**Background**

A hobby brand sells parts for 450-class model helicopters and has them made under contract. It needs a mini digital RC servo to move the tail rotor's pitch under a gyro's command. The servo reverses constantly, and pilots replace it after crashes, so price matters as much as speed.

**Goals**

- Stall torque 0.275 N·m at 6 V, which is 2.8 kg on a 10 mm horn, and 0.092 N·m held for long periods.
- Free speed 857°/s at 6 V (60° in 0.07 s).
- Controlled travel ±90°. Turning the horn by hand past that must not harm the position sensing.
- The brand's magenta shows on the body, and the top has a flat label area of at least 6 × 10 mm.

**Constraints**

- Volume: 50,000 a year.
- Cost: at most US$11 ex works, packed.
- Mass: at most 28 g with lead and plug.
- Bay: opening 36 × 15.5 mm, with four mounting points on 42 × 7.4 mm for 4 mm soft grommets.
- Room: at most 22 mm below the mounting plane and 14 mm above it, without the horn. Below the plane, 8 mm is free beyond one end for the lead.
- Horn: the brand's existing horns, with a 25-tooth spline of 5.8 mm and a 2.3 mm tapping screw. The spline stands at least 3 mm clear of the body.
- Supply: 4.8 to 6.0 V from the receiver, at most 7.8 W at stall.
- Signal: pulses with a 1520 µs neutral, at up to 333 Hz.
- Plug: JR type, three ways at 2.54 mm.
- Environment: dry flying weather, dust and constant vibration. No water rating is needed.

**Design reasoning**

**Fitting the ratio into a 15 mm body**

The bay opening is 36 × 15.5 mm, so I set the body at 35.5 × 15, with 0.25 mm free on each side. That leaves room for a motor of about 12 mm diameter, standing upright at one end, with the output near the other.

The gyro can send a new command 333 times a second, and the servo reverses constantly. The rotor's inertia counts at the output by the square of the ratio, so I pay for a coreless motor. An iron-cored one is cheaper but has much more to reverse. The motor is 12 × 13 mm and gives 21,000 rpm and 2.7 mN·m at 6 V, drawing 1.3 A at stall.

The speed allows a ratio of at most 21,000 / 143 = 147. With 70 % gear efficiency assumed, the torque needs at least 0.275 / (0.0027 × 0.7) = 145.5. I use 146.8.

Three meshes would be cheaper than four. With 2.1:1 kept for the heavily loaded last mesh, the other two would need 8.4:1 each. A 10-tooth pinion of module 0.2 would then want an 84-tooth wheel, 17 mm across, in a 15 mm body. So there are four meshes:

| Mesh | Teeth | Module | Centres, mm |
|---|---|---|---|
| Motor to first | 10:54 | 0.2 | 6.4 |
| First to second | 10:45 | 0.25 | 7.0 |
| Second to third | 9:26 | 0.4 | 7.0 |
| Third to output | 11:23 | 0.5 | 8.8 |

The modules grow with the load. The motor pinion pushes with 2.7 N. The output wheel takes 0.275 N·m / 5.95 mm = 46 N.

The first and third gears share one 1.5 mm pin. The second gear has a 1.2 mm pin whose axis lies only 0.6 mm from the motor's, so that pin stands on a hood over the motor pinion. The third gear's wheel is on top and reaches over the output wheel, passing the output shaft by about 0.15 mm at the tightest place.

**Gears at this price**

Cut steel gears would survive crashes better, but they cost and weigh more. The US$11 aim decides for moulded gears in 30 % glass-filled nylon. I estimate their worst tooth roots at 86 MPa at stall, against about 110 MPa for the damp resin, and 29 MPa at the held torque, against about 35 MPa for lasting load. Both need testing with the case hot, as warmth weakens the resin.

The first gear is different. It turns at 3,890 rpm, and its pinion has only 0.3 mm of wall between tooth root and bore. I make that pinion from drawn brass pinion wire and mould an acetal wheel round it. The motor pinion is also brass. It sits on the shaft's flat with retaining compound, because of the vibration.

**What the horn does to the shaft**

A pushrod at stall on a 10 mm horn pulls sideways with 27.5 N at the spline. A 6 × 10 × 2.5 ball bearing fits just under the spline, since the 5.8 mm spline passes its bore. The second bearing, 4 × 7 × 2, is sunk into the underside of the output wheel and runs on a hollow post. Below the wheel it would add its own 2 mm of height.

The bearing centres are 7.25 mm apart. The pushrod loads the upper one with 27.5 × 12.6 / 7.25 = 48 N and the lower with 20 N. If the tooth force adds in the worst direction, they carry about 55 N and 65 N. The supplier's static ratings must cover that. The post bends under 65 N at a 1 mm lever, which gives about 12 MPa at its root.

The pushrod also tips the servo in its bay. Across the 7.4 mm hole spacing, 27.5 × 12.6 / 7.4 is 47 N, shared by two mounting points. Each 1.9 mm tab sees about 17 MPa at its root. Post and tabs stay under the resin's 35 MPa, but the notch effect of their sharp corners is still to be worked out.

For the angle I considered a magnet and a Hall sensor, which do not wear. A potentiometer costs less and fits under the output, with its shaft passing up through the hollow post. An acetal coupling grips the shaft's two flats, so there is no play there when new. Wear of the track and creep of the grip need an endurance test. The potentiometer turns 220°. A lug on the output wheel meets ribs in the cover at ±100°, which leaves it 10° at each end.

**Getting the heat out**

A third of stall torque needs about 1.3 / 3 = 0.43 A plus friction current, so the board's firmware, still to be written, must limit a long stall to 0.6 A. The winding is 6 V / 1.3 A = 4.6 Ω and then makes 0.6² × 4.6 = 1.7 W. A nylon case would hold that in. The middle of the case is therefore aluminium, with the motor bonded into it.

Milling that part from solid would cost too much. An extruded section is faced, parted and tumbled, and anodising gives the magenta. The bore stays as extruded, 12.4 mm for a 12 mm can, and the gap takes the section's scatter and the adhesive. The motor's nose is centred in the part above.

An extrusion has no floor, so the gear seats need a piece of their own. That gives four stacked parts: a moulded bottom cover, the aluminium middle, a moulded gear deck and a moulded top cover with the tabs. Drafted lips locate them. Crush ribs on the deck hold the upper three together until the screws go in.

**Board, wires and assembly**

The 16 × 12.2 mm board lies beside the motor. A foam pad presses it up against ribs in the aluminium. Two wires go to the motor and three to the potentiometer, and none crosses a moving joint. A soft strain relief standing 5 mm out of the end is pinched between bottom cover and aluminium.

The pins go into the deck first, while an anvil can still back it. The potentiometer, aluminium case and motor follow from below, then the first, second, output and third gears from above, and then the cover with its bearing. The wires are soldered with the bottom cover lying open beside the case. They have slack for that, and service uses the same access. Four 1.6 × 22 mm screws clamp everything from below. They enter their pilot holes in the top cover by 5.2 mm, point included.

**Against the brief**

- Stall torque: 2.7 × 146.8 × 0.7 = 277 mN·m calculated. That is under 1 % over the target, and lead and board will lose more than 1 % of the 6 V at 1.3 A, so I expect a miss. The motor has to be a more efficient one of the same size, with torque and speed to spare on less than 1.3 A. It has still to be found, and may cost more. The efficiency and the voltage lost in lead and board are still to be tested, and so are the nylon teeth at the new motor's full torque.
- Held torque: to be tested. Spread evenly over the body's 40 cm² at 10 W/m²K, 1.7 W means 43 K above the air. The nylon ends spread heat badly, so the motor will run hotter.
- Speed: 21,000 / 146.8 = 143 rpm, or 858°/s. Calculated, to be tested. The gears' drag will take more than the 1°/s to spare, so I expect a miss here too with the present motor.
- Travel and hand turning: the mechanism allows ±90°, with stops at ±100° inside the sensor's ±110°. Control over that range is to be tested with the firmware. The stops' strength against a hard twist of the horn is to be tested.
- Supply and power: 6 V × 1.3 A = 7.8 W calculated for the motor, which leaves no margin for the controller's own current. At the full 1.3 A that current puts the servo over the limit, so the better motor has to leave room for it. To be tested, as is running at 4.8 V.
- Signal: to be tested once the controller's firmware exists.
- Plug, spline and horn screw: met, with three ways at 2.54 mm, 25 teeth on 5.8 mm and a 1.9 mm pilot hole. The spline stands 3.3 mm clear, where 3 is asked.
- Bay and room: met, with 4 mm holes on 42 × 7.4 mm, 19.7 of 22 mm below the plane and 12.6 of 14 mm above. The strain relief uses 5 of the 8 mm, and has to be worked through the opening first.
- Mass: 25 g estimated with lead and grease, to be checked by weighing. The motor is 7.9 g of it.
- Colour: met by the 10.5 mm magenta band of aluminium.
- Label: met. The field inside the frame is 7.2 × 11.4 mm against 6 × 10, and the label spans the 2.2 mm gate dimple in its middle. The dimple is 0.4 mm deep, so the gate's stub ends 0.1 mm below the field. In a 0.2 mm dimple it would stand 0.1 mm proud and have to be trimmed first.
- Dust: to be tested. The upper bearing is open, and the gap round the shaft is about 0.2 mm.
- Vibration: to be tested.
- Volume: moulds and an extrusion die suit 50,000 a year.
- Cost: not costed, so quotes for parts, assembly and packing must come before release. Moulded gears, the potentiometer and the extruded case serve it, but the better motor may take some of that back.

Two weak spots stay open. There is no clutch, so a blow on the horn can strip the teeth. The brand has to say whether it takes that for the price, or the second, third and output gears must be hard-anodised aluminium. In steel they would add about 7 g, where 3 g is free. Lost motion at the output is an estimated 1°, or 0.17 mm on a 10 mm horn. If the gyro can't hold the tail steady with that, the gears need closer bores.

The model below still has the present motor. The motor holds up release, as torque, speed and power all hang on it.

design.py (build123d, millimetres) builds the pieces and their assembly, and ends with product, the parts list, where each made piece names the folder of its shop programs. Part 1 of 2:

FILE: design.py
"""Mini digital tail servo: coreless motor, four spur meshes, two ball bearings, potentiometer feedback."""

import math
from collections import namedtuple

from build123d import *


# ---- Case. Its four parts share one origin, the middle of the base; names that end in _Z are heights above it.
LENGTH, WIDTH, CORNER_R = 35.5, 15.0, 1.0
SLEEVE_Z, DECK_Z, COVER_Z, TOP_Z = 3.3, 13.8, 16.8, 28.6  # the three seams and the top face
WALL, DRAFT = 1.0, 0.6
ROOT_R = 0.3  # inside corners of the mouldings
LIP, LIP_H, LIP_LEAD = 0.8, 1.0, 6  # the locating lips; LIP_LEAD in degrees
COVER_PLAY, SLEEVE_PLAY = 0.05, 0.15  # a side of the lips
LIP_GRIP = 0.05  # a side: crush ribs on the deck's lips hold top cover and middle case until the screws are in
SCREW_X, SCREW_Y = 15.6, 5.4
SCREW_SPOTS = [(sx * SCREW_X, sy * SCREW_Y) for sx in (-1, 1) for sy in (-1, 1)]
SCREW_D, SCREW_HEAD_D, SCREW_HEAD_H = 1.6, 3.0, 1.33
CASE_SCREW_L, POT_SCREW_L, SCREW_CLEAR_D, SCREW_PILOT_D, POST_R = 22, 5, 1.8, 1.35, 1.8

# Bottom cover
NOTCH_R, NOTCH_Z, BASE_EDGE_R = 1.7, 1.4, 0.5
WELL_DEPTH, LEDGE_PLAY, PAD_SEAT_H = 0.2, 0.2, 0.2  # under the motor, the board and its pad

# Middle case
SLEEVE_WALL, PORT_MOUTH, BORE_PLAY = 1.2, 1.3, 0.4  # the motor's bore is left as extruded, with room for the profile's scatter and the adhesive
RIB_XS, RIB_W, RIB_H, PROFILE_R = (1.3, 9.7), 1.2, 0.9, 0.4  # the board lies against the ribs' lower ends
SIDE_LIP_XS, SIDE_LIP_L, END_LIP_L = (-1.0, 12.2), 2.4, 5.0
POCKET_L, POCKET_W = LENGTH - 2 * SLEEVE_WALL, WIDTH - 2 * SLEEVE_WALL

# Top cover. The tabs suit the mini servo bay: opening 36 x 15.5, holes on 42 x 7.4.
SPAN, TAB_Z, TAB_T, TAB_TIP_W, TAB_ROOT = 48.4, 19.7, 1.9, 14.6, 0.3
MOUNT_X, MOUNT_Y, MOUNT_D, MOUNT_SLOT = 42.0, 7.4, 4.0, 2.6
EAVE_Z, LEDGE_Z, KNEE_X = 25.2, 28.2, 9.5  # the shoulders rise from the eaves to the ledge
STEP_X, STEP_Z = -10.2, 27.5  # the shoulder over the motor ends in a step
PLATEAU_W = 12.6
PLATEAU = [(-16.6, 25.3), (-14.0, TOP_Z), (13.4, TOP_Z), (15.3, 25.9)]
BOSS_D, BOSS_Z, SHAFT_HOLE_D = 12.2, 29.0, 6.3
LABEL_X, LABEL_L, LABEL_RIM, LABEL_Z = -7.4, 8.4, 0.6, 28.75
GATE_D, GATE_DEPTH, GATE_PIP_D = 2.2, 0.4, 0.9  # the gate's stub ends below the label field
EDGE_R, CREST_R = 0.2, 0.5  # blends: round the shoulders and tabs, and over the plateau's ends
CEILING_Z, PIN_BOSS_D = 27.4, 3.4
PILOT_ZS, STOP_L = (18.2, 24.0), 1.6

# ---- Gear train, 146.8 : 1
# With their notch, the roots of the nylon teeth bear up to 86 MPa at stall (the damp resin breaks at 110) and 29 at the rated torque
# (it lasts at 35); the acetal wheel's bear 40 at stall. As in other resin-geared servos there is no clutch, and a blow on the horn can strip them.
# Lost motion at the output is 1 degree: 0.4 in the teeth, 0.5 in the bores, 0.1 in the bearings' seats.
# Each mesh keeps a contact ratio over 1.1 with its centres 0.04 wide. Teeth and seats need gear-class moulds (0.02).
# Deck, cover and nylon gears are of one resin, so damp swells centres and teeth alike.
Mesh = namedtuple("Mesh", "module pinion wheel centres shift pinion_d wheel_d backlash z0 z1")  # the pinion's shift; tip diameters; the wheel's faces
FIRST = Mesh(0.2, 10, 54, 6.4, 0.5, 2.56, 11.0, 0.03, 15.1, 16.1)
SECOND = Mesh(0.25, 10, 45, 7.0, 0.6, 3.25, 11.75, 0.025, 17.0, 18.5)
THIRD = Mesh(0.4, 9, 26, SECOND.centres, 0.12, 4.6, 10.8, 0.02, 22.75, 25.5)
LAST = Mesh(0.5, 11, 23, 8.8, 0.6, 7.0, 12.45, 0.025, 18.7, 22.55)
PRESSURE_ANGLE, ROOT_CLEARANCE = 20, 0.2  # the clearance in modules

OUTPUT_X = 6.0
CENTRE_X = OUTPUT_X - LAST.centres
SECOND_X = CENTRE_X - SECOND.centres
MOTOR_X = CENTRE_X - FIRST.centres
TRAVEL, OVERRUN = 90, 10  # each way from neutral, and on to the stops; from full speed the motor brakes in 5 degrees
END_PLAY, OUTPUT_FLOAT = 0.1, 0.05  # of each gear and pin between deck and top cover, and of the output between its bearings

# Each pin is pressed to the floor of a socket in the deck, and the cover is pushed over its upper end; its gears stand on the socket
Pin = namedtuple("Pin", "x d length foot seat socket_d gear_top")
CENTRE_PIN = Pin(CENTRE_X, 1.5, 13.5, 14.35, 16.0, 3.2, THIRD.z1)
SECOND_PIN = Pin(SECOND_X, 1.2, 11, 16.9, 18.3, 2.5, THIRD.z1 + END_PLAY)
PIN_PRESS, PIN_PLAY = 0.01, 0.02  # tight in deck and cover, free in the gears
HUB_D, HUB_T, HUB_PLAY, STEM_D, WHEEL_RECESS = 5.4, 0.8, 0.4, 4.8, 0.2
GROOVE_D, GROOVE_W, GROOVE_Z = 2.5, 0.5, 0.2  # round the first pinion, above its foot
PINION_Z, PINION_L, PINION_PLAY, PINION_LEAD = 14.9, 1.25, 0.02, 0.1  # the motor pinion

# Output gear. The spline is the 25-tooth servo horn spline, with the pilot for a 2.3 horn screw.
SPLINE_D, SPLINE_ROOT_D, SPLINE_TEETH, SPLINE_Z, HORN_PILOT_D = 5.8, 5.3, 25, 32.3, 1.9
HORN_PILOT_DEPTH, SHOULDER_D, LUG_W, LUG_R, LUG_Z = 5.0, 6.4, 2.0, 6.2, 25.4
Bearing = namedtuple("Bearing", "bore outside width z")
UPPER = Bearing(6, 10, 2.5, 25.7)  # MR106, open
LOWER = Bearing(4, 7, 2, LAST.z0)  # MR74, open
SEAT_PRESS, SEAT_PLAY, SEAT_RELIEF, LEAD_IN = 0.02, 0.01, 0.15, 0.3  # outer rings are pressed in, inner rings slip on
CRUSH, CRUSH_R, CRUSH_RIBS = 0.1, 0.3, 6  # ribs that still grip where a seat comes out loose

# Drive coupling: a closed socket that is a light push fit on the potentiometer's flats, so that it turns the shaft without play
COUPLING_W, COUPLING_T, COUPLING_Z, COUPLING_L, COUPLING_HEAD, COUPLING_PRESS, COUPLING_ROOM_D = 3.1, 1.6, 20.9, 5.4, 1.0, 0.04, 4.1
SOCKET_D, SOCKET_L, SOCKET_DEPTH, SOCKET_PRESS, SOCKET_PLAY = 3.8, 4.2, 3.0, 0.02, 0.1  # tight across the flats, free across the round

# ---- Deck, motor, potentiometer and board
SEAT_Z, TRAY_Z, HOOD_Z, HOOD_TOP_Z, HOOD_D, DECK_RIB_Z = 14.1, 14.9, 16.3, 16.85, 5.4, 16.4
WHEEL_ROOM_R = FIRST.wheel_d / 2 + 0.2
PEDESTAL_D, PEDESTAL_Z, DECK_RIB, EAR_BOSS_D = 5.8, LOWER.z - 0.4, 0.8, 3.4
DECK_GATE_X, DECK_GATE_D = -0.6, 1.5  # a stud under the deck, between motor and potentiometer, takes the gate
COVER_LIPS = [(-5.8, 2.6), (6.0, 13.0)]  # middle and length of the side lips, clear of the first and second wheels
MOTOR_D, MOTOR_L, MOTOR_CAP_L, NOSE_D, NOSE_L, MOTOR_SHAFT_D = 12.0, 13.0, 1.6, 3.4, 0.6, 1.0
MOTOR_FLAT, NOSE_PLAY = 0.9, 0.02  # across the shaft's flat; the nose in the deck
MOTOR_TAG_Y, MOTOR_TAG_X, MOTOR_TAG_Z = 4.4, 4.5, 1.8
POT_D, POT_T, POT_BUSH_D, POT_BUSH_L, POT_SHAFT_D, POT_FLATS, POT_TIP_Z = 10.0, 4.0, 3.5, 2.5, 2.0, 1.3, SEAT_Z + 9
EAR_X, EAR_W, EAR_T, POT_LUG_Y, POT_LUG_L, POT_PITCH, POT_PLAY = 7.0, 3.4, 1.0, 3.2, 1.2, 1.7, 0.2
BOARD_X, BOARD_L, BOARD_W, BOARD_T, BOARD_R = 5.6, 16.0, 12.2, 0.8, 0.5
BOARD_NOTCH_L, BOARD_NOTCH_W, WIRE_HOLE_D = 2.8, 0.9, 0.7
BOARD_Z = SLEEVE_Z - BOARD_T
LEAD_PADS = [(6.1, y) for y in (-1.7, 0, 1.7)]  # signal, supply, ground
MOTOR_PADS = [(-6.3, y) for y in (3.0, -3.0)]
POT_PADS = [(1.2 + k * POT_PITCH, -4.65) for k in (1, 0, -1)]  # 3.3 V, wiper, ground; clear of the aluminium ribs
PAD_X, PAD_L, PAD_W, PAD_T, PAD_R = BOARD_X + 1.6, 2.4, 7.6, 2.0, 0.5  # foam, squeezed 35 % where the board's underside is bare
WIRE_D, BEND_R = 0.6, 1.8
LOOP_Y, LOOP_Z, LOOP_R = -0.3, 7.3, 2.0  # slack in all five wires, so that the bottom cover with its board can lie open beside the case

# ---- Lead and plug. The plug is the JR receiver plug, three ways at 2.54.
CORE_D, CORE_PITCH, LEAD_Z = 1.2, 1.22, 2.1
RELIEF_L, RELIEF_ROOT, RELIEF_TIP = 5.0, (6.0, 3.2), (4.9, 2.1)
NECK_W, NECK_H, NECK_L, FLANGE_W, FLANGE_T, NOTCH_PLAY = 4.6, 2.7, SLEEVE_WALL + 0.2, 5.8, 1.0, 0.1
COIL = [(34.5, 2.5, 12.0), (35.6, -2.9, 6.0), (41.0, -3.5, 10.2), (40.8, -7.5, 5.0), (46.3, -7.0, 9.0), (45.6, -10.8, 3.8), (50.6, -9.8, 8.1),
        (49.2, -13.5, 2.7), (53.1, -13.4, 7.4), (51.8, -17.1, 2.0), (56.5, -17.4, 6.8), (55.8, -21.2, 1.6), (60.5, -21.8, 6.8), (61.2, -26.4, 1.3)]  # crests and troughs
COIL_R = 3.3
TWIST = [((26.8, -0.2, 2.2), (0, 0.6, 0.8)), ((30.2, 1.1, 2.9), (0.2, -0.5, 0.8)), ((32.8, 3.5, 4.9), (0.7, -0.7, 0.1)), ((34.6, 4.6, 8.8), (0.7, -0.7, -0.1))]  # and the way across the ribbon
TAIL = [((64.4, -25.3, 2.2), (0.4, -0.9, 0.1))]
PLUG_PLACE = Plane((68.2, -22.1, 7.2), x_dir=(-0.1, -0.85, 0.53), z_dir=(0.34, 0.47, 0.82))
PLUG_W, PLUG_T, PLUG_L, PLUG_PITCH, PLUG_GRIP_L, PLUG_KEY = 7.9, 2.7, 14.0, 2.54, 4.9, 0.5
WINDOW_W, WINDOW_Z, WINDOW_L, LATCH_W, LATCH_L = 2.0, 8.3, 2.3, 1.2, 2.4
WAY_W, WAY_T, WAY_L, CRIMP_Z = 1.8, 1.7, 13.2, 1.0

UP = (Align.CENTER, Align.CENTER, Align.MIN)


def level(z):
    return Plane.XY.offset(z)


def turned(outline):
    """A solid of revolution about z from (radius, z) corners."""
    with BuildPart() as solid:
        with BuildSketch(Plane.XZ):
            Polygon(*outline, align=None)
        revolve(axis=Axis.Z)
    return solid.part


def bore(d, mouth, floor, lead=LEAD_IN):
    """The room of a hole from its mouth to its floor, with a lead-in."""
    way = math.copysign(lead, floor - mouth)
    return turned([(0, mouth), (d / 2 + lead, mouth), (d / 2, mouth + way), (d / 2, floor), (0, floor)])


def post(d, foot, tip, draft=1):
    """A round boss, d across at its tip."""
    flare = abs(tip - foot) * math.tan(math.radians(draft))
    return turned([(0, foot), (d / 2 + flare, foot), (d / 2, tip), (0, tip)])


def tray(outline, rim, floor):
    """The room of a moulded tray, with draft on its walls and a rounded floor."""
    with BuildPart() as room:
        extrude(outline.moved(Pos(0, 0, rim)), amount=floor - rim, taper=DRAFT)
        fillet(room.edges().group_by(Axis.Z)[0], ROOT_R)
    return room.part


def rings(part, z, within):
    """The round edges at height z whose diameter is under this one."""
    return [edge for edge in part.edges().filter_by(GeomType.CIRCLE) if edge.is_closed and abs(edge.center().Z - z) < 1e-3 and 2 * edge.radius < within]


def ridge(outline, width, foot_z, crest_r=0):
    """A side outline (x, z) drawn across the case: this wide at foot_z, with draft on both flanks."""
    lean = (BOSS_Z - foot_z) * math.tan(math.radians(DRAFT))
    with BuildPart() as solid:
        with BuildSketch(Plane.XZ) as side:
            Polygon((outline[0][0], foot_z), *outline, (outline[-1][0], foot_z), align=None)
            if crest_r:
                fillet(side.vertices().group_by(Axis.Y)[-1], crest_r)
        extrude(amount=width, both=True)
        with BuildSketch(Plane.YZ):
            Polygon((-width / 2, foot_z), (width / 2, foot_z), (width / 2 - lean, BOSS_Z), (lean - width / 2, BOSS_Z), align=None)
        extrude(amount=LENGTH, both=True, mode=Mode.INTERSECT)
    return solid.part


def polar(r, angle):
    return r * math.cos(angle), r * math.sin(angle)


def involute(angle):
    return math.tan(angle) - angle


def teeth(mesh, count, shift, tip_d, mate_d, first):
    """An involute gear outline whose roots are single arcs, tangent to both flanks; its first tooth points at this angle."""
    alpha, pitch, tip = math.radians(PRESSURE_ANGLE), 2 * math.pi / count, tip_d / 2
    base, mate_base = (mesh.module * z / 2 * math.cos(alpha) for z in (count, mesh.pinion + mesh.wheel - count))

    def lean(radius):
        return math.acos(min(base / radius, 1))

    def half(radius):
        thick = math.pi / 2 + 2 * shift * math.tan(alpha) - mesh.backlash / mesh.module / 2
        return thick / count + involute(alpha) - involute(lean(radius))

    def root(radius):
        gap = pitch / 2 - half(radius)
        return radius * (math.cos(gap) - math.sin(gap) * (1 - math.sin(gap + lean(radius))) / math.cos(gap + lean(radius)))

    # The flank ends at the mate's deepest contact with the centres at their closest, or lower if the mate's tip needs the room
    action = math.sqrt((mesh.centres - PIN_PLAY) ** 2 - (base + mate_base) ** 2)
    foot = math.hypot(base, max(action - math.sqrt(mate_d**2 / 4 - mate_base**2), 0))
    while root(foot) > mesh.centres - mate_d / 2 - ROOT_CLEARANCE * mesh.module:
        foot -= mesh.module / 100
    flank = [foot + (tip - foot) * k / 7 for k in range(8)]
    with BuildLine() as tooth:
        for side in (-1, 1):
            Spline(*[polar(q, side * half(q)) for q in flank], tangents=[polar(1, side * (half(q) - lean(q))) for q in (foot, tip)])
        Line(polar(tip, -half(tip)), polar(tip, half(tip)))
        ThreePointArc(polar(foot, half(foot)), polar(root(foot), pitch / 2), polar(foot, pitch - half(foot)))
    with BuildSketch() as outline:
        make_face([edge.rotate(Axis.Z, first + 360 * k / count) for k in range(count) for edge in tooth.edges()])
    return outline.sketch


def pinion_teeth(mesh, toward):
    """A tooth points toward the mate."""
    return teeth(mesh, mesh.pinion, mesh.shift, mesh.pinion_d, mesh.wheel_d, toward)


def wheel_teeth(mesh, toward):
    """A gap points toward the mate. The wheel takes the shift that the centres leave."""
    alpha, count = math.radians(PRESSURE_ANGLE), mesh.pinion + mesh.wheel
    working = math.acos(mesh.module * count / 2 * math.cos(alpha) / mesh.centres)
    shift = (involute(working) - involute(alpha)) * count / (2 * math.tan(alpha)) - mesh.shift
    return teeth(mesh, mesh.wheel, shift, mesh.wheel_d, mesh.pinion_d, toward + 180 / mesh.wheel)


def crush_rib(foot, tip):
    """A round rib along the pull, tapered where the mating part meets it."""
    lead = tip - math.copysign(LEAD_IN, tip - foot)
    return turned([(0, foot), (CRUSH_R, foot), (CRUSH_R, lead), (CRUSH_R - CRUSH, tip), (0, tip)])


def lip_ribs(length, width, side_xs):
    """The places of crush ribs that grip in an opening of this size: one on each end lip, and these along the sides."""
    inset = CRUSH_R - LIP_GRIP
    return [(end * (length / 2 - inset), 0) for end in (-1, 1)] + [(x, side * (width / 2 - inset)) for x in side_xs for side in (-1, 1)]


def sleeve_lips(ends):
    """The lips by which deck and bottom cover enter the middle case."""
    with BuildSketch() as lips:
        with Locations(*[(x, side * (POCKET_W / 2 - SLEEVE_PLAY - LIP / 2)) for x in SIDE_LIP_XS for side in (-1, 1)]):
            Rectangle(SIDE_LIP_L, LIP)
        with Locations(*[(end * (POCKET_L / 2 - SLEEVE_PLAY - LIP / 2), 0) for end in ends]):
            Rectangle(LIP, END_LIP_L)
    return lips.sketch


def corner_bays(r):
    """A round bay about each case screw, open to its corner."""
    with BuildSketch() as bays:
        for x, y in SCREW_SPOTS:
            with Locations((x + math.copysign(2, x), y + math.copysign(2, y))):
                RectangleRounded(2 * r + 4, 2 * r + 4, r)
    return bays.sketch


def bottom_skin():
    with BuildPart() as skin:
        with BuildSketch(level(SLEEVE_Z)):
            RectangleRounded(LENGTH, WIDTH, CORNER_R)
        extrude(amount=-SLEEVE_Z, taper=1.5)
        fillet(skin.edges().group_by(Axis.Z)[0], BASE_EDGE_R)
        extrude(corner_bays(NOTCH_R).moved(Pos(0, 0, NOTCH_Z)), amount=-NOTCH_Z, taper=-1, mode=Mode.SUBTRACT)
    return skin.part


def make_bottom_cover():
    with BuildPart() as cover:
        add(bottom_skin())
        # The tray, in two steps: the ledges of the lower one catch the board in a knock
        with BuildSketch(level(SLEEVE_Z)):
            Rectangle(POCKET_L, POCKET_W)
            add(corner_bays(POST_R), mode=Mode.SUBTRACT)
        extrude(amount=-BOARD_T - LEDGE_PLAY, mode=Mode.SUBTRACT)
        with BuildSketch(mode=Mode.PRIVATE) as floor:
            Rectangle(POCKET_L, POCKET_W)
            add(corner_bays(NOTCH_R + 0.8), mode=Mode.SUBTRACT)
            for lip_x, rib_x in zip(SIDE_LIP_XS, RIB_XS):
                with Locations(*[((lip_x + rib_x) / 2, side * POCKET_W / 2) for side in (-1, 1)]):
                    Rectangle(abs(lip_x - rib_x) + SIDE_LIP_L, 2 * (LIP + SLEEVE_PLAY), mode=Mode.SUBTRACT)
        add(tray(floor.sketch, BOARD_Z - LEDGE_PLAY, WALL), mode=Mode.SUBTRACT)
        with Locations((MOTOR_X, 0, WALL - WELL_DEPTH)):
            Cylinder(MOTOR_D / 2, SLEEVE_Z, align=UP, mode=Mode.SUBTRACT)
        with Locations((PAD_X, 0, WALL)):
            Box(PAD_L, PAD_W, PAD_SEAT_H, align=UP)
        # Lips, each on a buttress of the wall; the four side lips also lead the board to its place
        lips = sleeve_lips(ends=[-1])
        extrude(lips.moved(Pos(0, 0, SLEEVE_Z)), amount=LIP_H, taper=LIP_LEAD)
        with BuildSketch(level(WALL)):
            with Locations(*[(x + math.copysign(WALL / 2, x), side * POCKET_W / 2) for x in SIDE_LIP_XS for side in (-1, 1)]):
                Rectangle(SIDE_LIP_L + WALL, 2 * (LIP + SLEEVE_PLAY))
            with Locations((-POCKET_L / 2, 0)):
                Rectangle(2 * (LIP + SLEEVE_PLAY), 2 * (SCREW_Y - POST_R + ROOT_R))
        extrude(amount=SLEEVE_Z - WALL)
        # Notch for the strain relief, with a flared mouth, and room for its flange
        with BuildSketch(Plane.YZ.offset(LENGTH / 2)):
            flank = [(NECK_W / 2, WALL), (NECK_W / 2 + NOTCH_PLAY, SLEEVE_Z - LEAD_IN), (NECK_W / 2 + NOTCH_PLAY + LEAD_IN, SLEEVE_Z)]
            Polygon(*flank, *[(-y, z) for y, z in flank[::-1]], align=None)
        extrude(amount=-SLEEVE_WALL, mode=Mode.SUBTRACT)
        with Locations((POCKET_L / 2, 0, WALL)):
            Box(2 * FLANGE_T, FLANGE_W + 2 * NOTCH_PLAY, SLEEVE_Z, align=(Align.MAX, Align.CENTER, Align.MIN), mode=Mode.SUBTRACT)
        with Locations(*SCREW_SPOTS):
            add(bore(SCREW_CLEAR_D, SLEEVE_Z, 0, 0.15), mode=Mode.SUBTRACT)
    return cover.part


def sleeve_profile():
    """The extruded section: a thin box, a C-shaped ring round the motor, an open port round each case screw, and four ribs."""
    end_x, port_y = POCKET_L / 2, SCREW_Y - POST_R
    with BuildSketch() as room:
        with Locations((MOTOR_X, 0)):
            Rectangle(end_x - MOTOR_X, POCKET_W, align=(Align.MIN, Align.CENTER))
            Circle(MOTOR_D / 2 + SLEEVE_WALL, mode=Mode.SUBTRACT)
        add(corner_bays(POST_R), mode=Mode.SUBTRACT)
        with Locations((MOTOR_X, 0)):
            Rectangle(end_x + MOTOR_X, 2 * port_y, align=(Align.MAX, Align.CENTER))
            Circle((MOTOR_D + BORE_PLAY) / 2)
        with Locations(*SCREW_SPOTS):
            Circle(end_x - SCREW_X)
        with GridLocations(POCKET_L - PORT_MOUTH, 0, 2, 1):
            Rectangle(PORT_MOUTH, 2 * SCREW_Y)
        with Locations(*[(x, side * POCKET_W / 2) for x in RIB_XS for side in (-1, 1)]):
            RectangleRounded(RIB_W, 2 * RIB_H, PROFILE_R, mode=Mode.SUBTRACT)
        roots = [v for v in room.vertices() if abs(abs(v.Y) - POCKET_W / 2) < 1e-6 and abs(v.X) < SCREW_X - 1]
        claws = [v for v in room.vertices() if abs(abs(v.Y) - port_y) < 1e-6 and -end_x < v.X < MOTOR_X]
        mouths = [v for v in room.vertices() if abs(abs(v.X) - end_x + PORT_MOUTH) < 1e-6 and v not in claws]
        fillet(roots + claws + mouths, PROFILE_R)
    with BuildSketch() as profile:
        RectangleRounded(LENGTH, WIDTH, CORNER_R)
        add(room.sketch, mode=Mode.SUBTRACT)
    return profile.sketch


def make_middle_case():
    with BuildPart() as case:
        extrude(sleeve_profile().moved(Pos(0, 0, SLEEVE_Z)), amount=DECK_Z - SLEEVE_Z)
    return case.part


def deck_underside():
    """The rooms that open downward: seats for motor and potentiometer, the pinion's hood, the ways of shaft and screws."""
    bush_r, way_r, post_z = (POT_BUSH_D + POT_PLAY / 2) / 2, POT_SHAFT_D / 2 + 0.15, LOWER.z + LOWER.width - 0.1
    bush_z = SEAT_Z + POT_BUSH_L + 0.2
    with BuildPart() as rooms:
        with BuildSketch(level(DECK_Z)):
            with Locations((OUTPUT_X, 0)):
                Circle(POT_D / 2 + POT_PLAY)
                SlotCenterPoint((EAR_X / 2, 0), (EAR_X, 0), EAR_W + POT_PLAY)
        extrude(amount=SEAT_Z - DECK_Z)
        with Locations((MOTOR_X, 0)):
            add(turned([(0, DECK_Z), (MOTOR_D / 2 + 0.15, DECK_Z), (MOTOR_D / 2 - 0.15, SEAT_Z), (0, SEAT_Z)]))
            add(bore(NOSE_D + NOSE_PLAY, SEAT_Z, HOOD_Z, 0.2))
        with Locations((OUTPUT_X, 0)):
            add(bore(2 * bush_r, SEAT_Z, bush_z))
            add(turned([(0, bush_z), (way_r + 0.05, bush_z), (way_r, post_z), (0, post_z)]))
        with Locations((OUTPUT_X + EAR_X, 0)):
            add(bore(SCREW_PILOT_D, SEAT_Z, PEDESTAL_Z, 0.2))
        with Locations(*SCREW_SPOTS):
            add(bore(SCREW_CLEAR_D, DECK_Z, COVER_Z, 0.15))
    return rooms.part


def make_gear_deck():
    rim_l, rim_w = LENGTH - 2 * (WALL + COVER_PLAY), WIDTH - 2 * (WALL + COVER_PLAY)
    journal_r, post_z = (LOWER.bore - SEAT_PLAY) / 2, LOWER.z + LOWER.width - 0.1
    with BuildPart() as deck:
        with BuildSketch(level(DECK_Z)):
            RectangleRounded(LENGTH, WIDTH, CORNER_R)
        extrude(amount=COVER_Z - DECK_Z, taper=DRAFT)
        # Lips with crush ribs: down into the middle case, and up into the top cover
        extrude(sleeve_lips(ends=[-1, 1]).moved(Pos(0, 0, DECK_Z)), amount=-LIP_H, taper=LIP_LEAD)
        with Locations(*lip_ribs(POCKET_L, POCKET_W, SIDE_LIP_XS)):
            add(crush_rib(DECK_Z, DECK_Z - LIP_H))
        with BuildSketch(level(COVER_Z)):
            for x, length in COVER_LIPS:
                with Locations(*[(x, side * (rim_w - LIP) / 2) for side in (-1, 1)]):
                    Rectangle(length, LIP)
            with GridLocations(rim_l - LIP, 0, 2, 1):
                Rectangle(LIP, END_LIP_L)
        extrude(amount=LIP_H, taper=LIP_LEAD)
        with Locations(*lip_ribs(LENGTH - 2 * WALL, WIDTH - 2 * WALL, [x for x, _ in COVER_LIPS])):
            add(crush_rib(COVER_Z, COVER_Z + LIP_H))
        with BuildSketch(mode=Mode.PRIVATE) as floor:
            Rectangle(rim_l - 2 * LIP, rim_w - 2 * LIP)
            with Locations(*SCREW_SPOTS):
                Circle(POST_R + 0.1, mode=Mode.SUBTRACT)
            fillet(floor.vertices(), 2 * ROOT_R)
        add(tray(floor.sketch, COVER_Z, TRAY_Z), mode=Mode.SUBTRACT)
        # Hood over the motor pinion, which carries the second gear's pin; hood and rim are cut back for the first wheel
        with Locations((MOTOR_X, 0, TRAY_Z)):
            Cylinder(HOOD_D / 2, HOOD_TOP_Z - TRAY_Z, align=UP)
        with Locations((CENTRE_X, 0, TRAY_Z)):
            Cylinder(WHEEL_ROOM_R, HOOD_TOP_Z - TRAY_Z, align=UP, mode=Mode.SUBTRACT)
        for pin, foot in ((SECOND_PIN, HOOD_TOP_Z), (CENTRE_PIN, TRAY_Z)):
            with Locations((pin.x, 0)):
                add(post(pin.socket_d, foot, pin.seat, DRAFT))
        # Pedestal with the lower bearing's shoulder and journal, and the boss of the potentiometer's screw
        with Locations((OUTPUT_X, 0)):
            add(post(PEDESTAL_D, TRAY_Z, PEDESTAL_Z))
            add(turned([(0, PEDESTAL_Z), (journal_r + 0.4, PEDESTAL_Z), (journal_r + 0.4, LOWER.z), (journal_r, LOWER.z),
                        (journal_r, post_z - LEAD_IN), (journal_r - 0.15, post_z), (0, post_z)]))
        with Locations((OUTPUT_X + EAR_X, 0)):
            add(post(EAR_BOSS_D, TRAY_Z, PEDESTAL_Z))
        # Ribs tie hood, pedestal and boss to the rim
        with BuildSketch(level(TRAY_Z)):
            with Locations((SECOND_X, 0), (OUTPUT_X, 0)):
                Rectangle(DECK_RIB, rim_w - LIP)
            with Locations((OUTPUT_X, 0)):
                Rectangle((rim_l - LIP) / 2 - OUTPUT_X, DECK_RIB, align=(Align.MIN, Align.CENTER))
        extrude(amount=DECK_RIB_Z - TRAY_Z)
        with Locations((DECK_GATE_X, 0)):
            add(post(DECK_GATE_D, DECK_Z, DECK_Z - LIP_H, LIP_LEAD))
        add(deck_underside(), mode=Mode.SUBTRACT)
        for pin in (CENTRE_PIN, SECOND_PIN):
            with Locations((pin.x, 0)):
                add(bore(pin.d - PIN_PRESS, pin.seat, pin.foot, 0.1), mode=Mode.SUBTRACT)
    return deck.part


def tab_outline():
    root_x = LENGTH / 2 - CORNER_R
    with BuildSketch() as tabs:
        Polygon((-SPAN / 2, -TAB_TIP_W / 2), (-root_x, -WIDTH / 2), (root_x, -WIDTH / 2), (SPAN / 2, -TAB_TIP_W / 2),
                (SPAN / 2, TAB_TIP_W / 2), (root_x, WIDTH / 2), (-root_x, WIDTH / 2), (-SPAN / 2, TAB_TIP_W / 2), align=None)
        fillet([v for v in tabs.vertices() if abs(v.X) > LENGTH / 2], 2 * EDGE_R)
    return tabs.sketch


def cover_skin():
    """The top cover's outside, as one solid."""
    tab_top = TAB_Z + TAB_T
    with BuildPart() as skin:
        with BuildSketch(level(TAB_Z)) as plan:
            RectangleRounded(LENGTH, WIDTH, CORNER_R)
        extrude(amount=LEDGE_Z - TAB_Z, taper=DRAFT)
        extrude(plan.sketch, amount=COVER_Z - TAB_Z)
        # Sloping shoulders
        with BuildSketch(Plane.XZ):
            with BuildLine():
                Polyline((STEP_X, STEP_Z), (-LENGTH / 2, EAVE_Z), (-LENGTH / 2, TOP_Z), (-KNEE_X, TOP_Z), (-KNEE_X, LEDGE_Z))
                RadiusArc((STEP_X, STEP_Z), (-KNEE_X, LEDGE_Z), 0.9)
            make_face()
            Polygon((KNEE_X, LEDGE_Z), (LENGTH / 2, EAVE_Z), (LENGTH / 2, TOP_Z), (KNEE_X, TOP_Z), align=None)
        extrude(amount=WIDTH, both=True, mode=Mode.SUBTRACT)
        top = [face for face in skin.faces() if face.normal_at().Z > 0.1]
        fillet([edge for edge in skin.edges() if sum(edge in face.edges() for face in top) == 1], EDGE_R)
        # Plateau with the bearing's boss, and the framed label field with the gate's dimple
        add(ridge(PLATEAU, PLATEAU_W, EAVE_Z - 1, CREST_R))
        add(ridge([(LABEL_X - LABEL_L / 2, BOSS_Z), (LABEL_X + LABEL_L / 2, BOSS_Z)], PLATEAU_W, EAVE_Z - 1))
        with Locations((OUTPUT_X, 0)):
            add(post(BOSS_D, TOP_Z, BOSS_Z, 5))
        with Locations((LABEL_X, 0, LABEL_Z)):
            Box(LABEL_L - 2 * LABEL_RIM, PLATEAU_W - 2 * LABEL_RIM, 1, align=UP, mode=Mode.SUBTRACT)
            add(turned([(0, -GATE_DEPTH), (GATE_D / 2 - 0.1, -GATE_DEPTH), (GATE_D / 2, 0), (0, 0)]), mode=Mode.SUBTRACT)
            add(post(GATE_PIP_D, -GATE_DEPTH, -0.1, 5))
        # Tabs, with a small haunch at the root
        extrude(tab_outline().moved(Pos(0, 0, TAB_Z)), amount=TAB_T, taper=DRAFT)
        with BuildSketch(Plane.XZ):
            with Locations((0, tab_top)):
                Trapezoid(LENGTH + 2 * TAB_ROOT, 2 * TAB_ROOT, 45, align=(Align.CENTER, Align.MIN))
        extrude(amount=WIDTH / 2 - CORNER_R / 2, both=True)
        with BuildSketch(level(TAB_Z)):
            with GridLocations(MOUNT_X, MOUNT_Y, 2, 2):
                Circle(MOUNT_D / 2)
            with GridLocations(SPAN, MOUNT_Y, 2, 2):
                Rectangle(SPAN - MOUNT_X, MOUNT_SLOT)
        extrude(amount=TAB_T, taper=-DRAFT, mode=Mode.SUBTRACT)
    return skin.part


def cover_room():
    """The gear room: it follows shoulders and plateau a wall inside them, and leaves the four screw posts."""
    under = 1.2 * WALL
    with BuildPart() as room:
        add(ridge([(-LENGTH / 2, EAVE_Z - under), (-KNEE_X, STEP_Z - WALL), (-KNEE_X + 1, LEDGE_Z - under),
                   (KNEE_X, LEDGE_Z - under), (LENGTH / 2, EAVE_Z - under)], WIDTH, COVER_Z))
        add(ridge([(PLATEAU[0][0] + WALL, EAVE_Z - WALL), (PLATEAU[1][0] + WALL, CEILING_Z), (PLATEAU[2][0] - WALL, CEILING_Z),
                   (PLATEAU[3][0] - WALL, EAVE_Z - WALL / 2)], PLATEAU_W - 2 * WALL, EAVE_Z - 2))
        with BuildSketch(level(COVER_Z)):
            Rectangle(LENGTH - 2 * WALL, WIDTH - 2 * WALL)
        extrude(amount=TOP_Z - COVER_Z, taper=DRAFT, mode=Mode.INTERSECT)
        extrude(corner_bays(POST_R + 0.1).moved(Pos(0, 0, TOP_Z)), amount=COVER_Z - TOP_Z, taper=DRAFT, mode=Mode.SUBTRACT)
        # Seat of the upper bearing, and the bosses of the pins on a rib
        with Locations((OUTPUT_X, 0)):
            add(post(UPPER.outside + 2 * DECK_RIB, TOP_Z, UPPER.z + END_PLAY), mode=Mode.SUBTRACT)
        for pin in (CENTRE_PIN, SECOND_PIN):
            with Locations((pin.x, 0)):
                add(post(PIN_BOSS_D, TOP_Z, pin.gear_top + END_PLAY), mode=Mode.SUBTRACT)
        with Locations((SECOND_X, 0, UPPER.z + 0.4)):
            Box(OUTPUT_X - SECOND_X, DECK_RIB, 3, align=(Align.MIN, Align.CENTER, Align.MIN), mode=Mode.SUBTRACT)
        # Two ribs tie the seat to the walls, and hang down as stops for the output gear's lug
        for side in (-1, 1):
            with Locations(Pos(OUTPUT_X, 0, THIRD.z0) * Rot(Z=side * (TRAVEL + OVERRUN)) * Pos(UPPER.outside / 2 + 0.2, side * (LUG_W + STOP_L) / 2)):
                Box(2.5, STOP_L, TOP_Z - THIRD.z0, align=(Align.MIN, Align.CENTER, Align.MIN), mode=Mode.SUBTRACT)
    return room.part


def make_top_cover():
    seat_z = UPPER.z + UPPER.width
    with BuildPart() as cover:
        add(cover_skin())
        add(cover_room(), mode=Mode.SUBTRACT)
        with Locations((OUTPUT_X, 0)):
            add(bore(UPPER.outside - SEAT_PRESS, UPPER.z + END_PLAY, seat_z, 0.2), mode=Mode.SUBTRACT)
            add(post(UPPER.outside - 1.4, seat_z, seat_z + SEAT_RELIEF), mode=Mode.SUBTRACT)  # the shoulder bears on the outer ring only
            add(post(SHAFT_HOLE_D, seat_z, BOSS_Z), mode=Mode.SUBTRACT)
            with PolarLocations((UPPER.outside - CRUSH) / 2 + CRUSH_R, CRUSH_RIBS):
                add(crush_rib(seat_z, UPPER.z + END_PLAY + LEAD_IN))
        for pin in (CENTRE_PIN, SECOND_PIN):
            with Locations((pin.x, 0)):
                add(bore(pin.d - PIN_PRESS, pin.gear_top + END_PLAY, pin.foot + pin.length + END_PLAY, 0.2), mode=Mode.SUBTRACT)
        with Locations(*SCREW_SPOTS):
            add(bore(SCREW_CLEAR_D, COVER_Z, PILOT_ZS[0], 0.15), mode=Mode.SUBTRACT)
            add(bore(SCREW_PILOT_D, *PILOT_ZS, 0.2), mode=Mode.SUBTRACT)
    return cover.part


def flatted(play=0):
    """The section of the motor's shaft where it has its flat."""
    with BuildSketch() as section:
        Circle((MOTOR_SHAFT_D + play) / 2)
        with Locations((MOTOR_FLAT + (play - MOTOR_SHAFT_D) / 2, 0)):
            Rectangle(MOTOR_SHAFT_D, 2 * MOTOR_SHAFT_D, align=(Align.MIN, Align.CENTER), mode=Mode.SUBTRACT)
    return section.sketch


def make_motor_pinion():
    """It slips on the shaft as far as the flat goes; the flat drives it, and retaining compound keeps it there."""
    mouth = (MOTOR_SHAFT_D + PINION_PLAY) / 2 + PINION_LEAD
    with BuildPart() as pinion:
        extrude(pinion_teeth(FIRST, 0), amount=PINION_L)
        extrude(flatted(PINION_PLAY), amount=PINION_L, mode=Mode.SUBTRACT)
        add(turned([(0, 0), (mouth, 0), (0, mouth)]), mode=Mode.SUBTRACT)
    return pinion.part


def make_first_pinion():
    """The wheel's hub fills the groove in its teeth, and so can't slide either way."""
    length = LAST.z0 - CENTRE_PIN.seat
    with BuildPart() as pinion:
        extrude(pinion_teeth(SECOND, 180), amount=length)
        with BuildSketch(level(GROOVE_Z)):
            Circle(SECOND.pinion_d)
            Circle(GROOVE_D / 2, mode=Mode.SUBTRACT)
        extrude(amount=GROOVE_W, mode=Mode.SUBTRACT)
        add(bore(CENTRE_PIN.d + PIN_PLAY, 0, length, PINION_LEAD), mode=Mode.SUBTRACT)
    return pinion.part


def first_wheel_body():
    """The wheel with a hollow hub over the pin's socket, and a shallow recess for its gates."""
    face, seat = FIRST.z1 - FIRST.z0, CENTRE_PIN.seat - FIRST.z0
    with BuildPart() as wheel:
        extrude(wheel_teeth(FIRST, 180), amount=face)
        add(post(HUB_D, 0, seat + HUB_T))
        fillet(rings(wheel.part, face, HUB_D + 1), ROOT_R)
        add(post(CENTRE_PIN.socket_d + HUB_PLAY, 0, seat), mode=Mode.SUBTRACT)
        add(post(FIRST.wheel_d - 2.5, 0, WHEEL_RECESS, 30), mode=Mode.SUBTRACT)
    return wheel.part


def make_first_wheel():
    """It is moulded round the foot of the brass pinion, whose teeth and groove key it."""
    with BuildPart() as wheel:
        add(first_wheel_body())
        with Locations((0, 0, CENTRE_PIN.seat - FIRST.z0)):
            add(make_first_pinion(), mode=Mode.SUBTRACT)
            Cylinder(CENTRE_PIN.d / 2 + 2 * PINION_LEAD, HUB_T, align=UP, mode=Mode.SUBTRACT)
    return wheel.part


def make_second_gear():
    """Wheel below, a stem that passes the third gear's pinion, pinion on top."""
    face, seat, top = (z - SECOND.z0 for z in (SECOND.z1, SECOND_PIN.seat, SECOND_PIN.gear_top))
    with BuildPart() as gear:
        extrude(wheel_teeth(SECOND, 0), amount=face)
        add(post(STEM_D, 0, LAST.z1 - SECOND.z0))
        fillet(rings(gear.part, face, STEM_D + 1), ROOT_R)
        extrude(pinion_teeth(THIRD, 0), amount=top)
        add(post(SECOND_PIN.socket_d + HUB_PLAY, 0, seat), mode=Mode.SUBTRACT)
        add(bore(SECOND_PIN.d + PIN_PLAY, seat, top, 0.15), mode=Mode.SUBTRACT)
    return gear.part


def make_third_gear():
    """The pinion stands on the first gear's pinion, the wheel is on top."""
    web, top = THIRD.z0 - LAST.z0, THIRD.z1 - LAST.z0
    with BuildPart() as gear:
        extrude(pinion_teeth(LAST, 0), amount=web)
        extrude(wheel_teeth(THIRD, 180).moved(Pos(0, 0, web)), amount=top - web)
        add(bore(CENTRE_PIN.d + PIN_PLAY, 0, top, 0.15), mode=Mode.SUBTRACT)
    return gear.part


def keyed(d, flats):
    with BuildSketch() as key:
        Circle(d / 2)
        Rectangle(2 * d, flats, mode=Mode.INTERSECT)
    return key.sketch


def make_output_gear():
    """Wheel, stop lug, journal and spline in one; the drive coupling and the lower bearing enter from below."""
    face, shoulder, neck, top = (z - LAST.z0 for z in (LAST.z1, UPPER.z - OUTPUT_FLOAT, BOSS_Z, SPLINE_Z))
    journal_r, relief_z, pocket_z = (UPPER.bore - SEAT_PLAY) / 2, LOWER.width + 2 * SEAT_RELIEF, COUPLING_Z + COUPLING_L - COUPLING_HEAD - LAST.z0
    step = 2 * math.pi / SPLINE_TEETH
    with BuildPart() as gear:
        with BuildSketch(level(neck)):
            Polygon(*[polar(d / 2, (k + part) * step) for k in range(SPLINE_TEETH)
                      for d, part in ((SPLINE_D, -0.14), (SPLINE_D, 0.14), (SPLINE_ROOT_D, 0.42), (SPLINE_ROOT_D, 0.58))], align=None)
        extrude(amount=top - neck)
        add(turned([(0, neck), (SPLINE_D / 2 + 0.05, neck), (SPLINE_D / 2 + 0.01, top - LEAD_IN), (SPLINE_D / 2 - 0.2, top), (0, top)]), mode=Mode.INTERSECT)
        add(turned([(0, face), (SHOULDER_D / 2 + 0.03, face), (SHOULDER_D / 2, shoulder), (journal_r, shoulder),
                    (journal_r, shoulder + UPPER.width), (SPLINE_D / 2 + 0.02, neck), (0, neck)]))
        extrude(wheel_teeth(LAST, 180), amount=face)
        fillet(rings(gear.part, face, SHOULDER_D + 1), ROOT_R)
        with BuildSketch(level(face)):
            Rectangle(LUG_R, LUG_W, align=(Align.MIN, Align.CENTER))
            Circle(LUG_R, mode=Mode.INTERSECT)
        extrude(amount=LUG_Z - LAST.z1)
        add(bore(LOWER.outside - SEAT_PRESS, 0, LOWER.width), mode=Mode.SUBTRACT)
        add(post(LOWER.outside - 1.0, LOWER.width, relief_z), mode=Mode.SUBTRACT)  # the shoulder bears on the outer ring only
        with PolarLocations((LOWER.outside - CRUSH) / 2 + CRUSH_R, CRUSH_RIBS):
            add(crush_rib(LOWER.width, LEAD_IN))
        # Room for the coupling's socket, and the pocket for its head
        add(post(COUPLING_ROOM_D, relief_z, pocket_z), mode=Mode.SUBTRACT)
        with Locations((0, 0, pocket_z)):
            Box(COUPLING_T - COUPLING_PRESS, COUPLING_W - COUPLING_PRESS, COUPLING_HEAD, align=UP, mode=Mode.SUBTRACT)
        with BuildSketch(level(pocket_z)):
            Rectangle(COUPLING_T + 0.2, COUPLING_W + 0.2)
        extrude(amount=0.2, taper=40, mode=Mode.SUBTRACT)
        add(post(HORN_PILOT_D - 0.1, top, top - HORN_PILOT_DEPTH, DRAFT), mode=Mode.SUBTRACT)
    return gear.part


def make_drive_coupling():
    """The socket's mouth is at z = 0; the flat head above it is pressed into the output gear."""
    slot = keyed(POT_SHAFT_D + SOCKET_PLAY, POT_FLATS - SOCKET_PRESS)
    with BuildPart() as coupling:
        extrude(keyed(SOCKET_D, COUPLING_W).moved(Pos(0, 0, SOCKET_L)), amount=-SOCKET_L, taper=DRAFT)
        with Locations((0, 0, SOCKET_L)):
            Box(COUPLING_T, COUPLING_W, COUPLING_L - SOCKET_L, align=UP)
        fillet(coupling.edges().group_by(Axis.Z)[-1].filter_by(Axis.X), EDGE_R)
        extrude(slot, amount=SOCKET_DEPTH, mode=Mode.SUBTRACT)
        chamfer(coupling.faces().sort_by(Axis.Z)[0].inner_wires()[0].edges(), LEAD_IN)
    return coupling.part


def lead_way():
    """The ribbon's passage through the strain relief."""
    with BuildPart() as way:
        with BuildSketch(Plane.YZ.offset(-NECK_L - FLANGE_T)):
            SlotCenterToCenter(2 * CORE_PITCH, CORE_D)
        extrude(amount=NECK_L + FLANGE_T + RELIEF_L)
    return way.part


def make_strain_relief():
    """Origin on the lead's axis at the case's end face. The case squeezes the neck by 15 %, and so pinches the lead."""
    with BuildPart() as relief:
        with BuildSketch(Plane.YZ):
            RectangleRounded(*RELIEF_ROOT, 0.4)
        with BuildSketch(Plane.YZ.offset(RELIEF_L)):
            RectangleRounded(*RELIEF_TIP, 0.4)
        loft()
        with Locations((-NECK_L / 2, 0, 0)):
            Box(NECK_L, NECK_W, NECK_H)
        with Locations((-NECK_L - FLANGE_T / 2, 0, 0)):
            Box(FLANGE_T, FLANGE_W, NECK_H)
        add(lead_way(), mode=Mode.SUBTRACT)
    return relief.part


def make_insulating_pad():
    """At its free thickness, adhesive on both faces: it keeps the board in the bottom cover, and presses it up against the middle case's ribs."""
    with BuildPart() as pad:
        with BuildSketch():
            RectangleRounded(PAD_L, PAD_W, PAD_R)
        extrude(amount=PAD_T)
    return pad.part


def board_outline():
    """The corners are notched for the bottom cover's lips."""
    with BuildSketch() as outline:
        Rectangle(BOARD_L, BOARD_W)
        with GridLocations(BOARD_L, BOARD_W, 2, 2):
            Rectangle(2 * BOARD_NOTCH_L, 2 * BOARD_NOTCH_W, mode=Mode.SUBTRACT)
        fillet([v for v in outline.vertices() if abs(v.Y) < BOARD_W / 2 - 0.1], BOARD_R)
    return outline.sketch


def make_control_board():
    with BuildPart() as board:
        extrude(board_outline(), amount=BOARD_T)
        with Locations(*LEAD_PADS, *MOTOR_PADS, *POT_PADS):
            Hole(WIRE_HOLE_D / 2)
    return board.part


# ---- Bought parts
def make_motor():
    """Can, fixed magnet and brush cap with two solder tags; the front face is z = 0."""
    r, cap = MOTOR_D / 2, MOTOR_CAP_L - MOTOR_L
    way = MOTOR_SHAFT_D / 2 + 0.02
    with BuildPart() as motor:
        add(turned([(0, -MOTOR_L), (r - 0.2, -MOTOR_L), (r - 0.2, cap), (r, cap), (r, -0.3), (r - 0.3, 0), (NOSE_D / 2, 0),
                    (NOSE_D / 2, NOSE_L), (way, NOSE_L), (way, -9.6), (4.3, -9.6), (4.3, -1.0), (r - 0.7, -1.0),
                    (r - 0.7, cap), (1.3, cap), (1.3, cap - 0.9), (0, cap - 0.9)]))
        with Locations(*[(MOTOR_TAG_X - 0.75, side * MOTOR_TAG_Y, MOTOR_TAG_Z - SEAT_Z) for side in (-1, 1)]):
            Box(1.5, 0.9, 0.3)
    return motor.part


def make_motor_rotor():
    """Shaft with its flat, commutator and the self-supporting copper cup."""
    shaft, flat_z, tip = MOTOR_SHAFT_D / 2, PINION_Z + PINION_LEAD - SEAT_Z, PINION_Z + PINION_L - SEAT_Z
    with BuildPart() as rotor:
        extrude(flatted().moved(Pos(0, 0, flat_z)), amount=tip - flat_z)
        chamfer(rotor.edges().group_by(Axis.Z)[-1], 0.08)
        add(turned([(0, -12.0), (0.9, -12.0), (0.9, -10.9), (5.1, -10.9), (5.1, -1.4), (4.5, -1.4), (4.5, -10.0), (shaft, -10.0), (shaft, flat_z), (0, flat_z)]))
    return rotor.part


def make_potentiometer():
    """Body with pilot bush, fixing ear and three lugs; the mounting face is z = 0."""
    with BuildPart() as pot:
        with BuildSketch():
            SlotCenterPoint((EAR_X / 2, 0), (EAR_X, 0), EAR_W)
            with Locations((EAR_X, 0)):
                Circle(SCREW_CLEAR_D / 2, mode=Mode.SUBTRACT)
        extrude(amount=-EAR_T)
        add(turned([(0, -POT_T), (POT_D / 2, -POT_T), (POT_D / 2, 0), (POT_BUSH_D / 2, 0), (POT_BUSH_D / 2, POT_BUSH_L), (0, POT_BUSH_L)]))
        add(turned([(0, -3.2), (4.2, -3.2), (4.2, -1.2), (POT_SHAFT_D / 2 + 0.02, -1.2), (POT_SHAFT_D / 2 + 0.02, POT_BUSH_L), (0, POT_BUSH_L)]), mode=Mode.SUBTRACT)
        with Locations((0, POT_LUG_Y, -POT_T - POT_LUG_L)):
            with GridLocations(POT_PITCH, 0, 3, 1):
                Box(0.9, 0.3, POT_LUG_L, align=UP)
    return pot.part


def make_potentiometer_shaft():
    """Wiper disc and shaft, with two flats at its tip."""
    r, flats_z, tip = POT_SHAFT_D / 2, LOWER.z + LOWER.width - SEAT_Z, POT_TIP_Z - SEAT_Z
    with BuildPart() as shaft:
        extrude(keyed(POT_SHAFT_D, POT_FLATS).moved(Pos(0, 0, flats_z)), amount=tip - flats_z)
        chamfer(shaft.edges().group_by(Axis.Z)[-1], LEAD_IN)
        add(turned([(0, -3.15), (3.9, -3.15), (3.9, -1.3), (r, -1.3), (r, flats_z), (0, flats_z)]))
    return shaft.part


def make_inner_ring(size):
    r, rim = size.bore / 2, size.bore / 2 + (size.outside - size.bore) / 7
    return turned([(r + 0.08, 0), (rim, 0), (rim, size.width), (r + 0.08, size.width), (r, size.width - 0.08), (r, 0.08)])


def make_outer_ring(size):
    # Balls and cage are drawn as one band inside the ring
    r, section, w = size.outside / 2, (size.outside - size.bore) / 7, size.width
    rim, band = r - section, size.bore / 2 + section + 0.03
    return turned([(rim, 0), (r - 0.1, 0), (r, 0.1), (r, w - 0.1), (r - 0.1, w), (rim, w), (rim, w - 0.2), (band, w - 0.2), (band, 0.2), (rim, 0.2)])


def make_pin(size):
    with BuildPart() as pin:
        Cylinder(size.d / 2, size.length, align=UP)
        chamfer(pin.edges().filter_by(GeomType.CIRCLE), 0.1)
    return pin.part


def make_screw(length):
    r, head = SCREW_D / 2, SCREW_HEAD_D / 2
    with BuildPart() as screw:
        add(turned([(0, -length), (0.15, -length), (r, 0.8 * SCREW_D - length), (r, 0), (head, 0), (head, SCREW_HEAD_H), (0, SCREW_HEAD_H)]))
        fillet(screw.edges().filter_by(GeomType.CIRCLE).sort_by(Axis.Z)[-1], 0.6)
        with BuildSketch(Plane.XZ, Plane.YZ):
            Polygon((-0.9, SCREW_HEAD_H), (-0.3, 0.4), (0.3, 0.4), (0.9, SCREW_HEAD_H), align=None)
        extrude(amount=0.2, both=True, mode=Mode.SUBTRACT)  # cross recess
    return screw.part


def make_plug_housing():
    """The lead enters at z = 0; the latches lie in the face toward -y."""
    with BuildPart() as plug:
        with BuildSketch(level(PLUG_GRIP_L)) as nose:
            Rectangle(PLUG_W - 0.2, PLUG_T)
            chamfer(nose.vertices().group_by(Axis.Y)[-1], PLUG_KEY)  # keys it in the receiver
        extrude(amount=PLUG_L - PLUG_GRIP_L)
        Box(PLUG_W, PLUG_T, PLUG_GRIP_L, align=UP)
        with GridLocations(PLUG_PITCH, 0, 3, 1):
            Box(WAY_W, WAY_T, WAY_L, align=UP, mode=Mode.SUBTRACT)
            add(bore(0.9, PLUG_L, WAY_L), mode=Mode.SUBTRACT)
            with Locations((0, -PLUG_T / 2, WINDOW_Z)):
                Box(WINDOW_W, PLUG_T - WAY_T + 0.2, WINDOW_L, align=UP, mode=Mode.SUBTRACT)
            with Locations(*[(side * (WINDOW_W + LATCH_W) / 4, -PLUG_T / 2, WINDOW_Z - LATCH_L) for side in (-1, 1)]):
                Box((WINDOW_W - LATCH_W) / 2, PLUG_T - WAY_T + 0.2, LATCH_L, align=UP, mode=Mode.SUBTRACT)
    return plug.part

def make_plug_contact():
    """Crimp barrel, box socket for a 0.64 square pin, and the lance that the latch holds."""
    with BuildPart() as contact:
        with Locations((0, 0, CRIMP_Z)):
            Cylinder(WAY_T / 2 - 0.05, WINDOW_Z - CRIMP_Z, align=UP)
            Cylinder(CORE_D / 2, 2, align=UP, mode=Mode.SUBTRACT)
        with Locations((0, 0, WINDOW_Z)):
            Box(WAY_W - 0.3, WAY_T, WAY_L - WINDOW_Z, align=UP)
            Box(0.64, 0.64, WAY_L - WINDOW_Z, align=UP, mode=Mode.SUBTRACT)
        with BuildSketch(Plane.YZ):
            Polygon((-WAY_T / 2, WINDOW_Z), (-WAY_T / 2, WINDOW_Z + WINDOW_L - 0.2), (0.1 - PLUG_T / 2, WINDOW_Z), align=None)
        extrude(amount=0.4, both=True)
    return contact.part


# ---- Wiring
def coil_point(half_turns, core):
    """A point of a core (-1, 0, 1) on the coil: half a turn leads from a crest to a trough, the next one back up behind."""
    k = min(int(half_turns), len(COIL) - 2)
    a, b, part = Vector(COIL[k]), Vector(COIL[k + 1]), half_turns - k
    along = (Vector(COIL[-2]) - Vector(COIL[0])).normalized()
    lead = along * (b - a).dot(along)
    across = b - a - lead
    bulge = across.cross(along).normalized() * COIL_R
    return a + lead * part + across * (1 - math.cos(math.pi * part)) / 2 + bulge * math.sin(math.pi * part) + along * core * CORE_PITCH * 1.05


def cable(d, finish, points, ways):
    return {"d": d, "finish": finish, "through": [["case", [round(v, 2) for v in p], [round(v, 2) for v in w.normalized()]] for p, w in zip(points, ways)]}


def wire(d, finish, points, start, end):
    """A cable through these points; it leaves and arrives along start and end."""
    points = [Vector(p) for p in points]
    ways = [Vector(start), *((b - a).normalized() + (c - b).normalized() for a, b, c in zip(points, points[1:], points[2:])), Vector(end)]
    return cable(d, finish, points, ways)


def lead_core(core, finish):
    x, y = LEAD_PADS[core + 1]
    inside = [(BOARD_X + x, y, BOARD_Z - CORE_D / 2)]
    relief = [(LENGTH / 2 + x, core * CORE_PITCH, LEAD_Z) for x in (-NECK_L - FLANGE_T, -NECK_L, RELIEF_L - 1, RELIEF_L)]
    twist, tail = ([Vector(p) + Vector(across).normalized() * core * CORE_PITCH for p, across in run] for run in (TWIST, TAIL))
    coil = [coil_point(k / 3, core) for k in range(3 * len(COIL) - 2)]
    plug = [PLUG_PLACE.from_local_coords((core * x, 0, z)) for x, z in ((PLUG_PITCH - 0.2, -2), (PLUG_PITCH, 0), (PLUG_PITCH, CRIMP_Z + 2))]
    return wire(CORE_D, finish, inside + relief + twist + coil + tail + plug, (1, 0, 0), PLUG_PLACE.z_dir)


def motor_wire(side, finish):
    """From the tag up between the motor's ring and the board, round a loop under the potentiometer, and down into its pad."""
    (x, pad_y), tag_x, tag_y, reach = MOTOR_PADS[side < 0], MOTOR_X + MOTOR_TAG_X, side * MOTOR_TAG_Y, BEND_R + 0.05
    rise_x, pad_x, top, low = tag_x + reach, BOARD_X + x, LOOP_Z + LOOP_R, SLEEVE_Z + reach
    with BuildLine() as way:
        FilletPolyline((tag_x, tag_y, MOTOR_TAG_Z), (rise_x, tag_y, MOTOR_TAG_Z), (rise_x, tag_y, top), (pad_x + 2 * reach, tag_y, top),
                       (pad_x + 2 * reach, pad_y, low), (pad_x, pad_y, low), (pad_x, pad_y, SLEEVE_Z), radius=BEND_R)
    path, steps = way.wire(), [k / 20 for k in range(21)]
    return cable(WIRE_D, finish, [path @ k for k in steps], [path % k for k in steps])


def sensor_wire(k, finish):
    (x, y), lug_x, lug_z = POT_PADS[k], OUTPUT_X + (1 - k) * POT_PITCH, SEAT_Z - POT_T - POT_LUG_L
    pad_x, low = BOARD_X + x, LOOP_Z - LOOP_R
    loop = [(lug_x + (pad_x - lug_x) * turn, LOOP_Y - LOOP_R * math.sin(math.tau * turn), LOOP_Z - LOOP_R * math.cos(math.tau * turn))
            for turn in (step / 6 for step in range(7))]
    way = [(lug_x, POT_LUG_Y, lug_z), (lug_x, POT_LUG_Y - 0.6, low + 1.4), *loop, (pad_x, y + 1.6, low - 0.2), (pad_x, y, SLEEVE_Z)]
    return wire(WIRE_D, finish, way, (0, 0, -1), (0, 0, -1))


if __name__ == "__main__":
    case_screw, contact = make_screw(CASE_SCREW_L), make_plug_contact()
    assembly = Compound(children=[
        Location() * make_bottom_cover(),  # Bottom cover-1
        Location() * make_middle_case(),  # Middle case-1
        Location() * make_gear_deck(),  # Gear deck-1
        Location() * make_top_cover(),  # Top cover-1
        *[Location((x, y, NOTCH_Z), (180, 0, 0)) * case_screw for x, y in SCREW_SPOTS],  # Case screw
        Location((MOTOR_X, 0, SEAT_Z)) * make_motor(),  # Motor-1
        Location((MOTOR_X, 0, SEAT_Z)) * make_motor_rotor(),  # Motor rotor-1
        Location((MOTOR_X, 0, PINION_Z)) * make_motor_pinion(),  # Motor pinion-1
        Location((CENTRE_X, 0, CENTRE_PIN.foot)) * make_pin(CENTRE_PIN),  # Centre pin-1
        Location((SECOND_X, 0, SECOND_PIN.foot)) * make_pin(SECOND_PIN),  # Second pin-1
        Location((CENTRE_X, 0, FIRST.z0)) * make_first_wheel(),  # First wheel-1
        Location((CENTRE_X, 0, CENTRE_PIN.seat)) * make_first_pinion(),  # First pinion-1
        Location((SECOND_X, 0, SECOND.z0)) * make_second_gear(),  # Second gear-1
        Location((CENTRE_X, 0, LAST.z0)) * make_third_gear(),  # Third gear-1
        Location((OUTPUT_X, 0, LAST.z0)) * make_output_gear(),  # Output gear-1
        Location((OUTPUT_X, 0, COUPLING_Z)) * make_drive_coupling(),  # Drive coupling-1
        Location((OUTPUT_X, 0, UPPER.z)) * make_inner_ring(UPPER),  # Upper bearing inner ring-1
        Location((OUTPUT_X, 0, UPPER.z)) * make_outer_ring(UPPER),  # Upper bearing outer ring-1
        Location((OUTPUT_X, 0, LOWER.z)) * make_inner_ring(LOWER),  # Lower bearing inner ring-1
        Location((OUTPUT_X, 0, LOWER.z)) * make_outer_ring(LOWER),  # Lower bearing outer ring-1
        Location((OUTPUT_X, 0, SEAT_Z)) * make_potentiometer(),  # Potentiometer-1
        Location((OUTPUT_X, 0, SEAT_Z)) * make_potentiometer_shaft(),  # Potentiometer shaft-1
        Location((OUTPUT_X + EAR_X, 0, SEAT_Z - EAR_T), (180, 0, 0)) * make_screw(POT_SCREW_L),  # Potentiometer screw-1
        Location((BOARD_X, 0, BOARD_Z)) * make_control_board(),  # Control board-1
        Location((PAD_X, 0, WALL + PAD_SEAT_H)) * make_insulating_pad(),  # Insulating pad-1
        Location((LENGTH / 2, 0, LEAD_Z)) * make_strain_relief(),  # Strain relief-1
        PLUG_PLACE.location * make_plug_housing(),  # Plug housing-1
        *[PLUG_PLACE.location * Pos(k * PLUG_PITCH, 0, 0) * contact for k in (-1, 0, 1)],  # Plug contact
    ])

    BLACK, ABOVE, BELOW = "#1d1d1f plastic", [0, 0, 1], [0, 0, -1]
    MOTOR = "coreless DC motor 12 x 13, D-cut shaft, 6 V 1.3 A stall, 21000 rpm, 2.7 mN m"
    POT = "servo potentiometer 5 kOhm, 10 mm, 220 degrees"
    PLUG = "JR servo plug, 3-way 2.54, 3 A, gilded crimp contacts"
    UPPER_NAME, LOWER_NAME = "ball bearing MR106 6x10x2.5", "ball bearing MR74 4x7x2"
    product = {
        "name": "Mini digital RC servo",
        "yearly": 50000,
        "pieces": {
            "Bottom cover": {"folder": "bottom_cover", "material": "PA6-GF30", "finish": BLACK},
            "Middle case": {"folder": "middle_case", "material": "aluminium 6063-T6", "finish": "#d0266e anodised aluminium"},
            "Gear deck": {"folder": "gear_deck", "material": "PA6-GF30", "finish": BLACK},
            "Top cover": {"folder": "top_cover", "material": "PA6-GF30", "finish": BLACK},
            "Motor pinion": {"folder": "motor_pinion", "material": "brass C360", "finish": "brass"},
            "First wheel": {"folder": "first_wheel", "material": "acetal (POM)", "finish": "white plastic"},
            "First pinion": {"folder": "first_pinion", "material": "brass C360", "finish": "brass"},
            "Second gear": {"folder": "second_gear", "material": "PA6-GF30", "finish": "#38383b plastic"},
            "Third gear": {"folder": "third_gear", "material": "PA6-GF30", "finish": "#38383b plastic"},
            "Output gear": {"folder": "output_gear", "material": "PA6-GF30", "finish": BLACK},
            "Drive coupling": {"folder": "drive_coupling", "material": "acetal (POM)", "finish": "white plastic"},
            "Control board": {"folder": "control_board", "material": "FR4", "finish": "green"},
            "Insulating pad": {"folder": "insulating_pad", "material": "foam", "finish": "black rubber"},
            "Strain relief": {"folder": "strain_relief", "material": "TPE", "finish": "black rubber"},
            "Case screw": {"bought": f"TAPPING {SCREW_D}x{CASE_SCREW_L}", "finish": "blackened steel"},
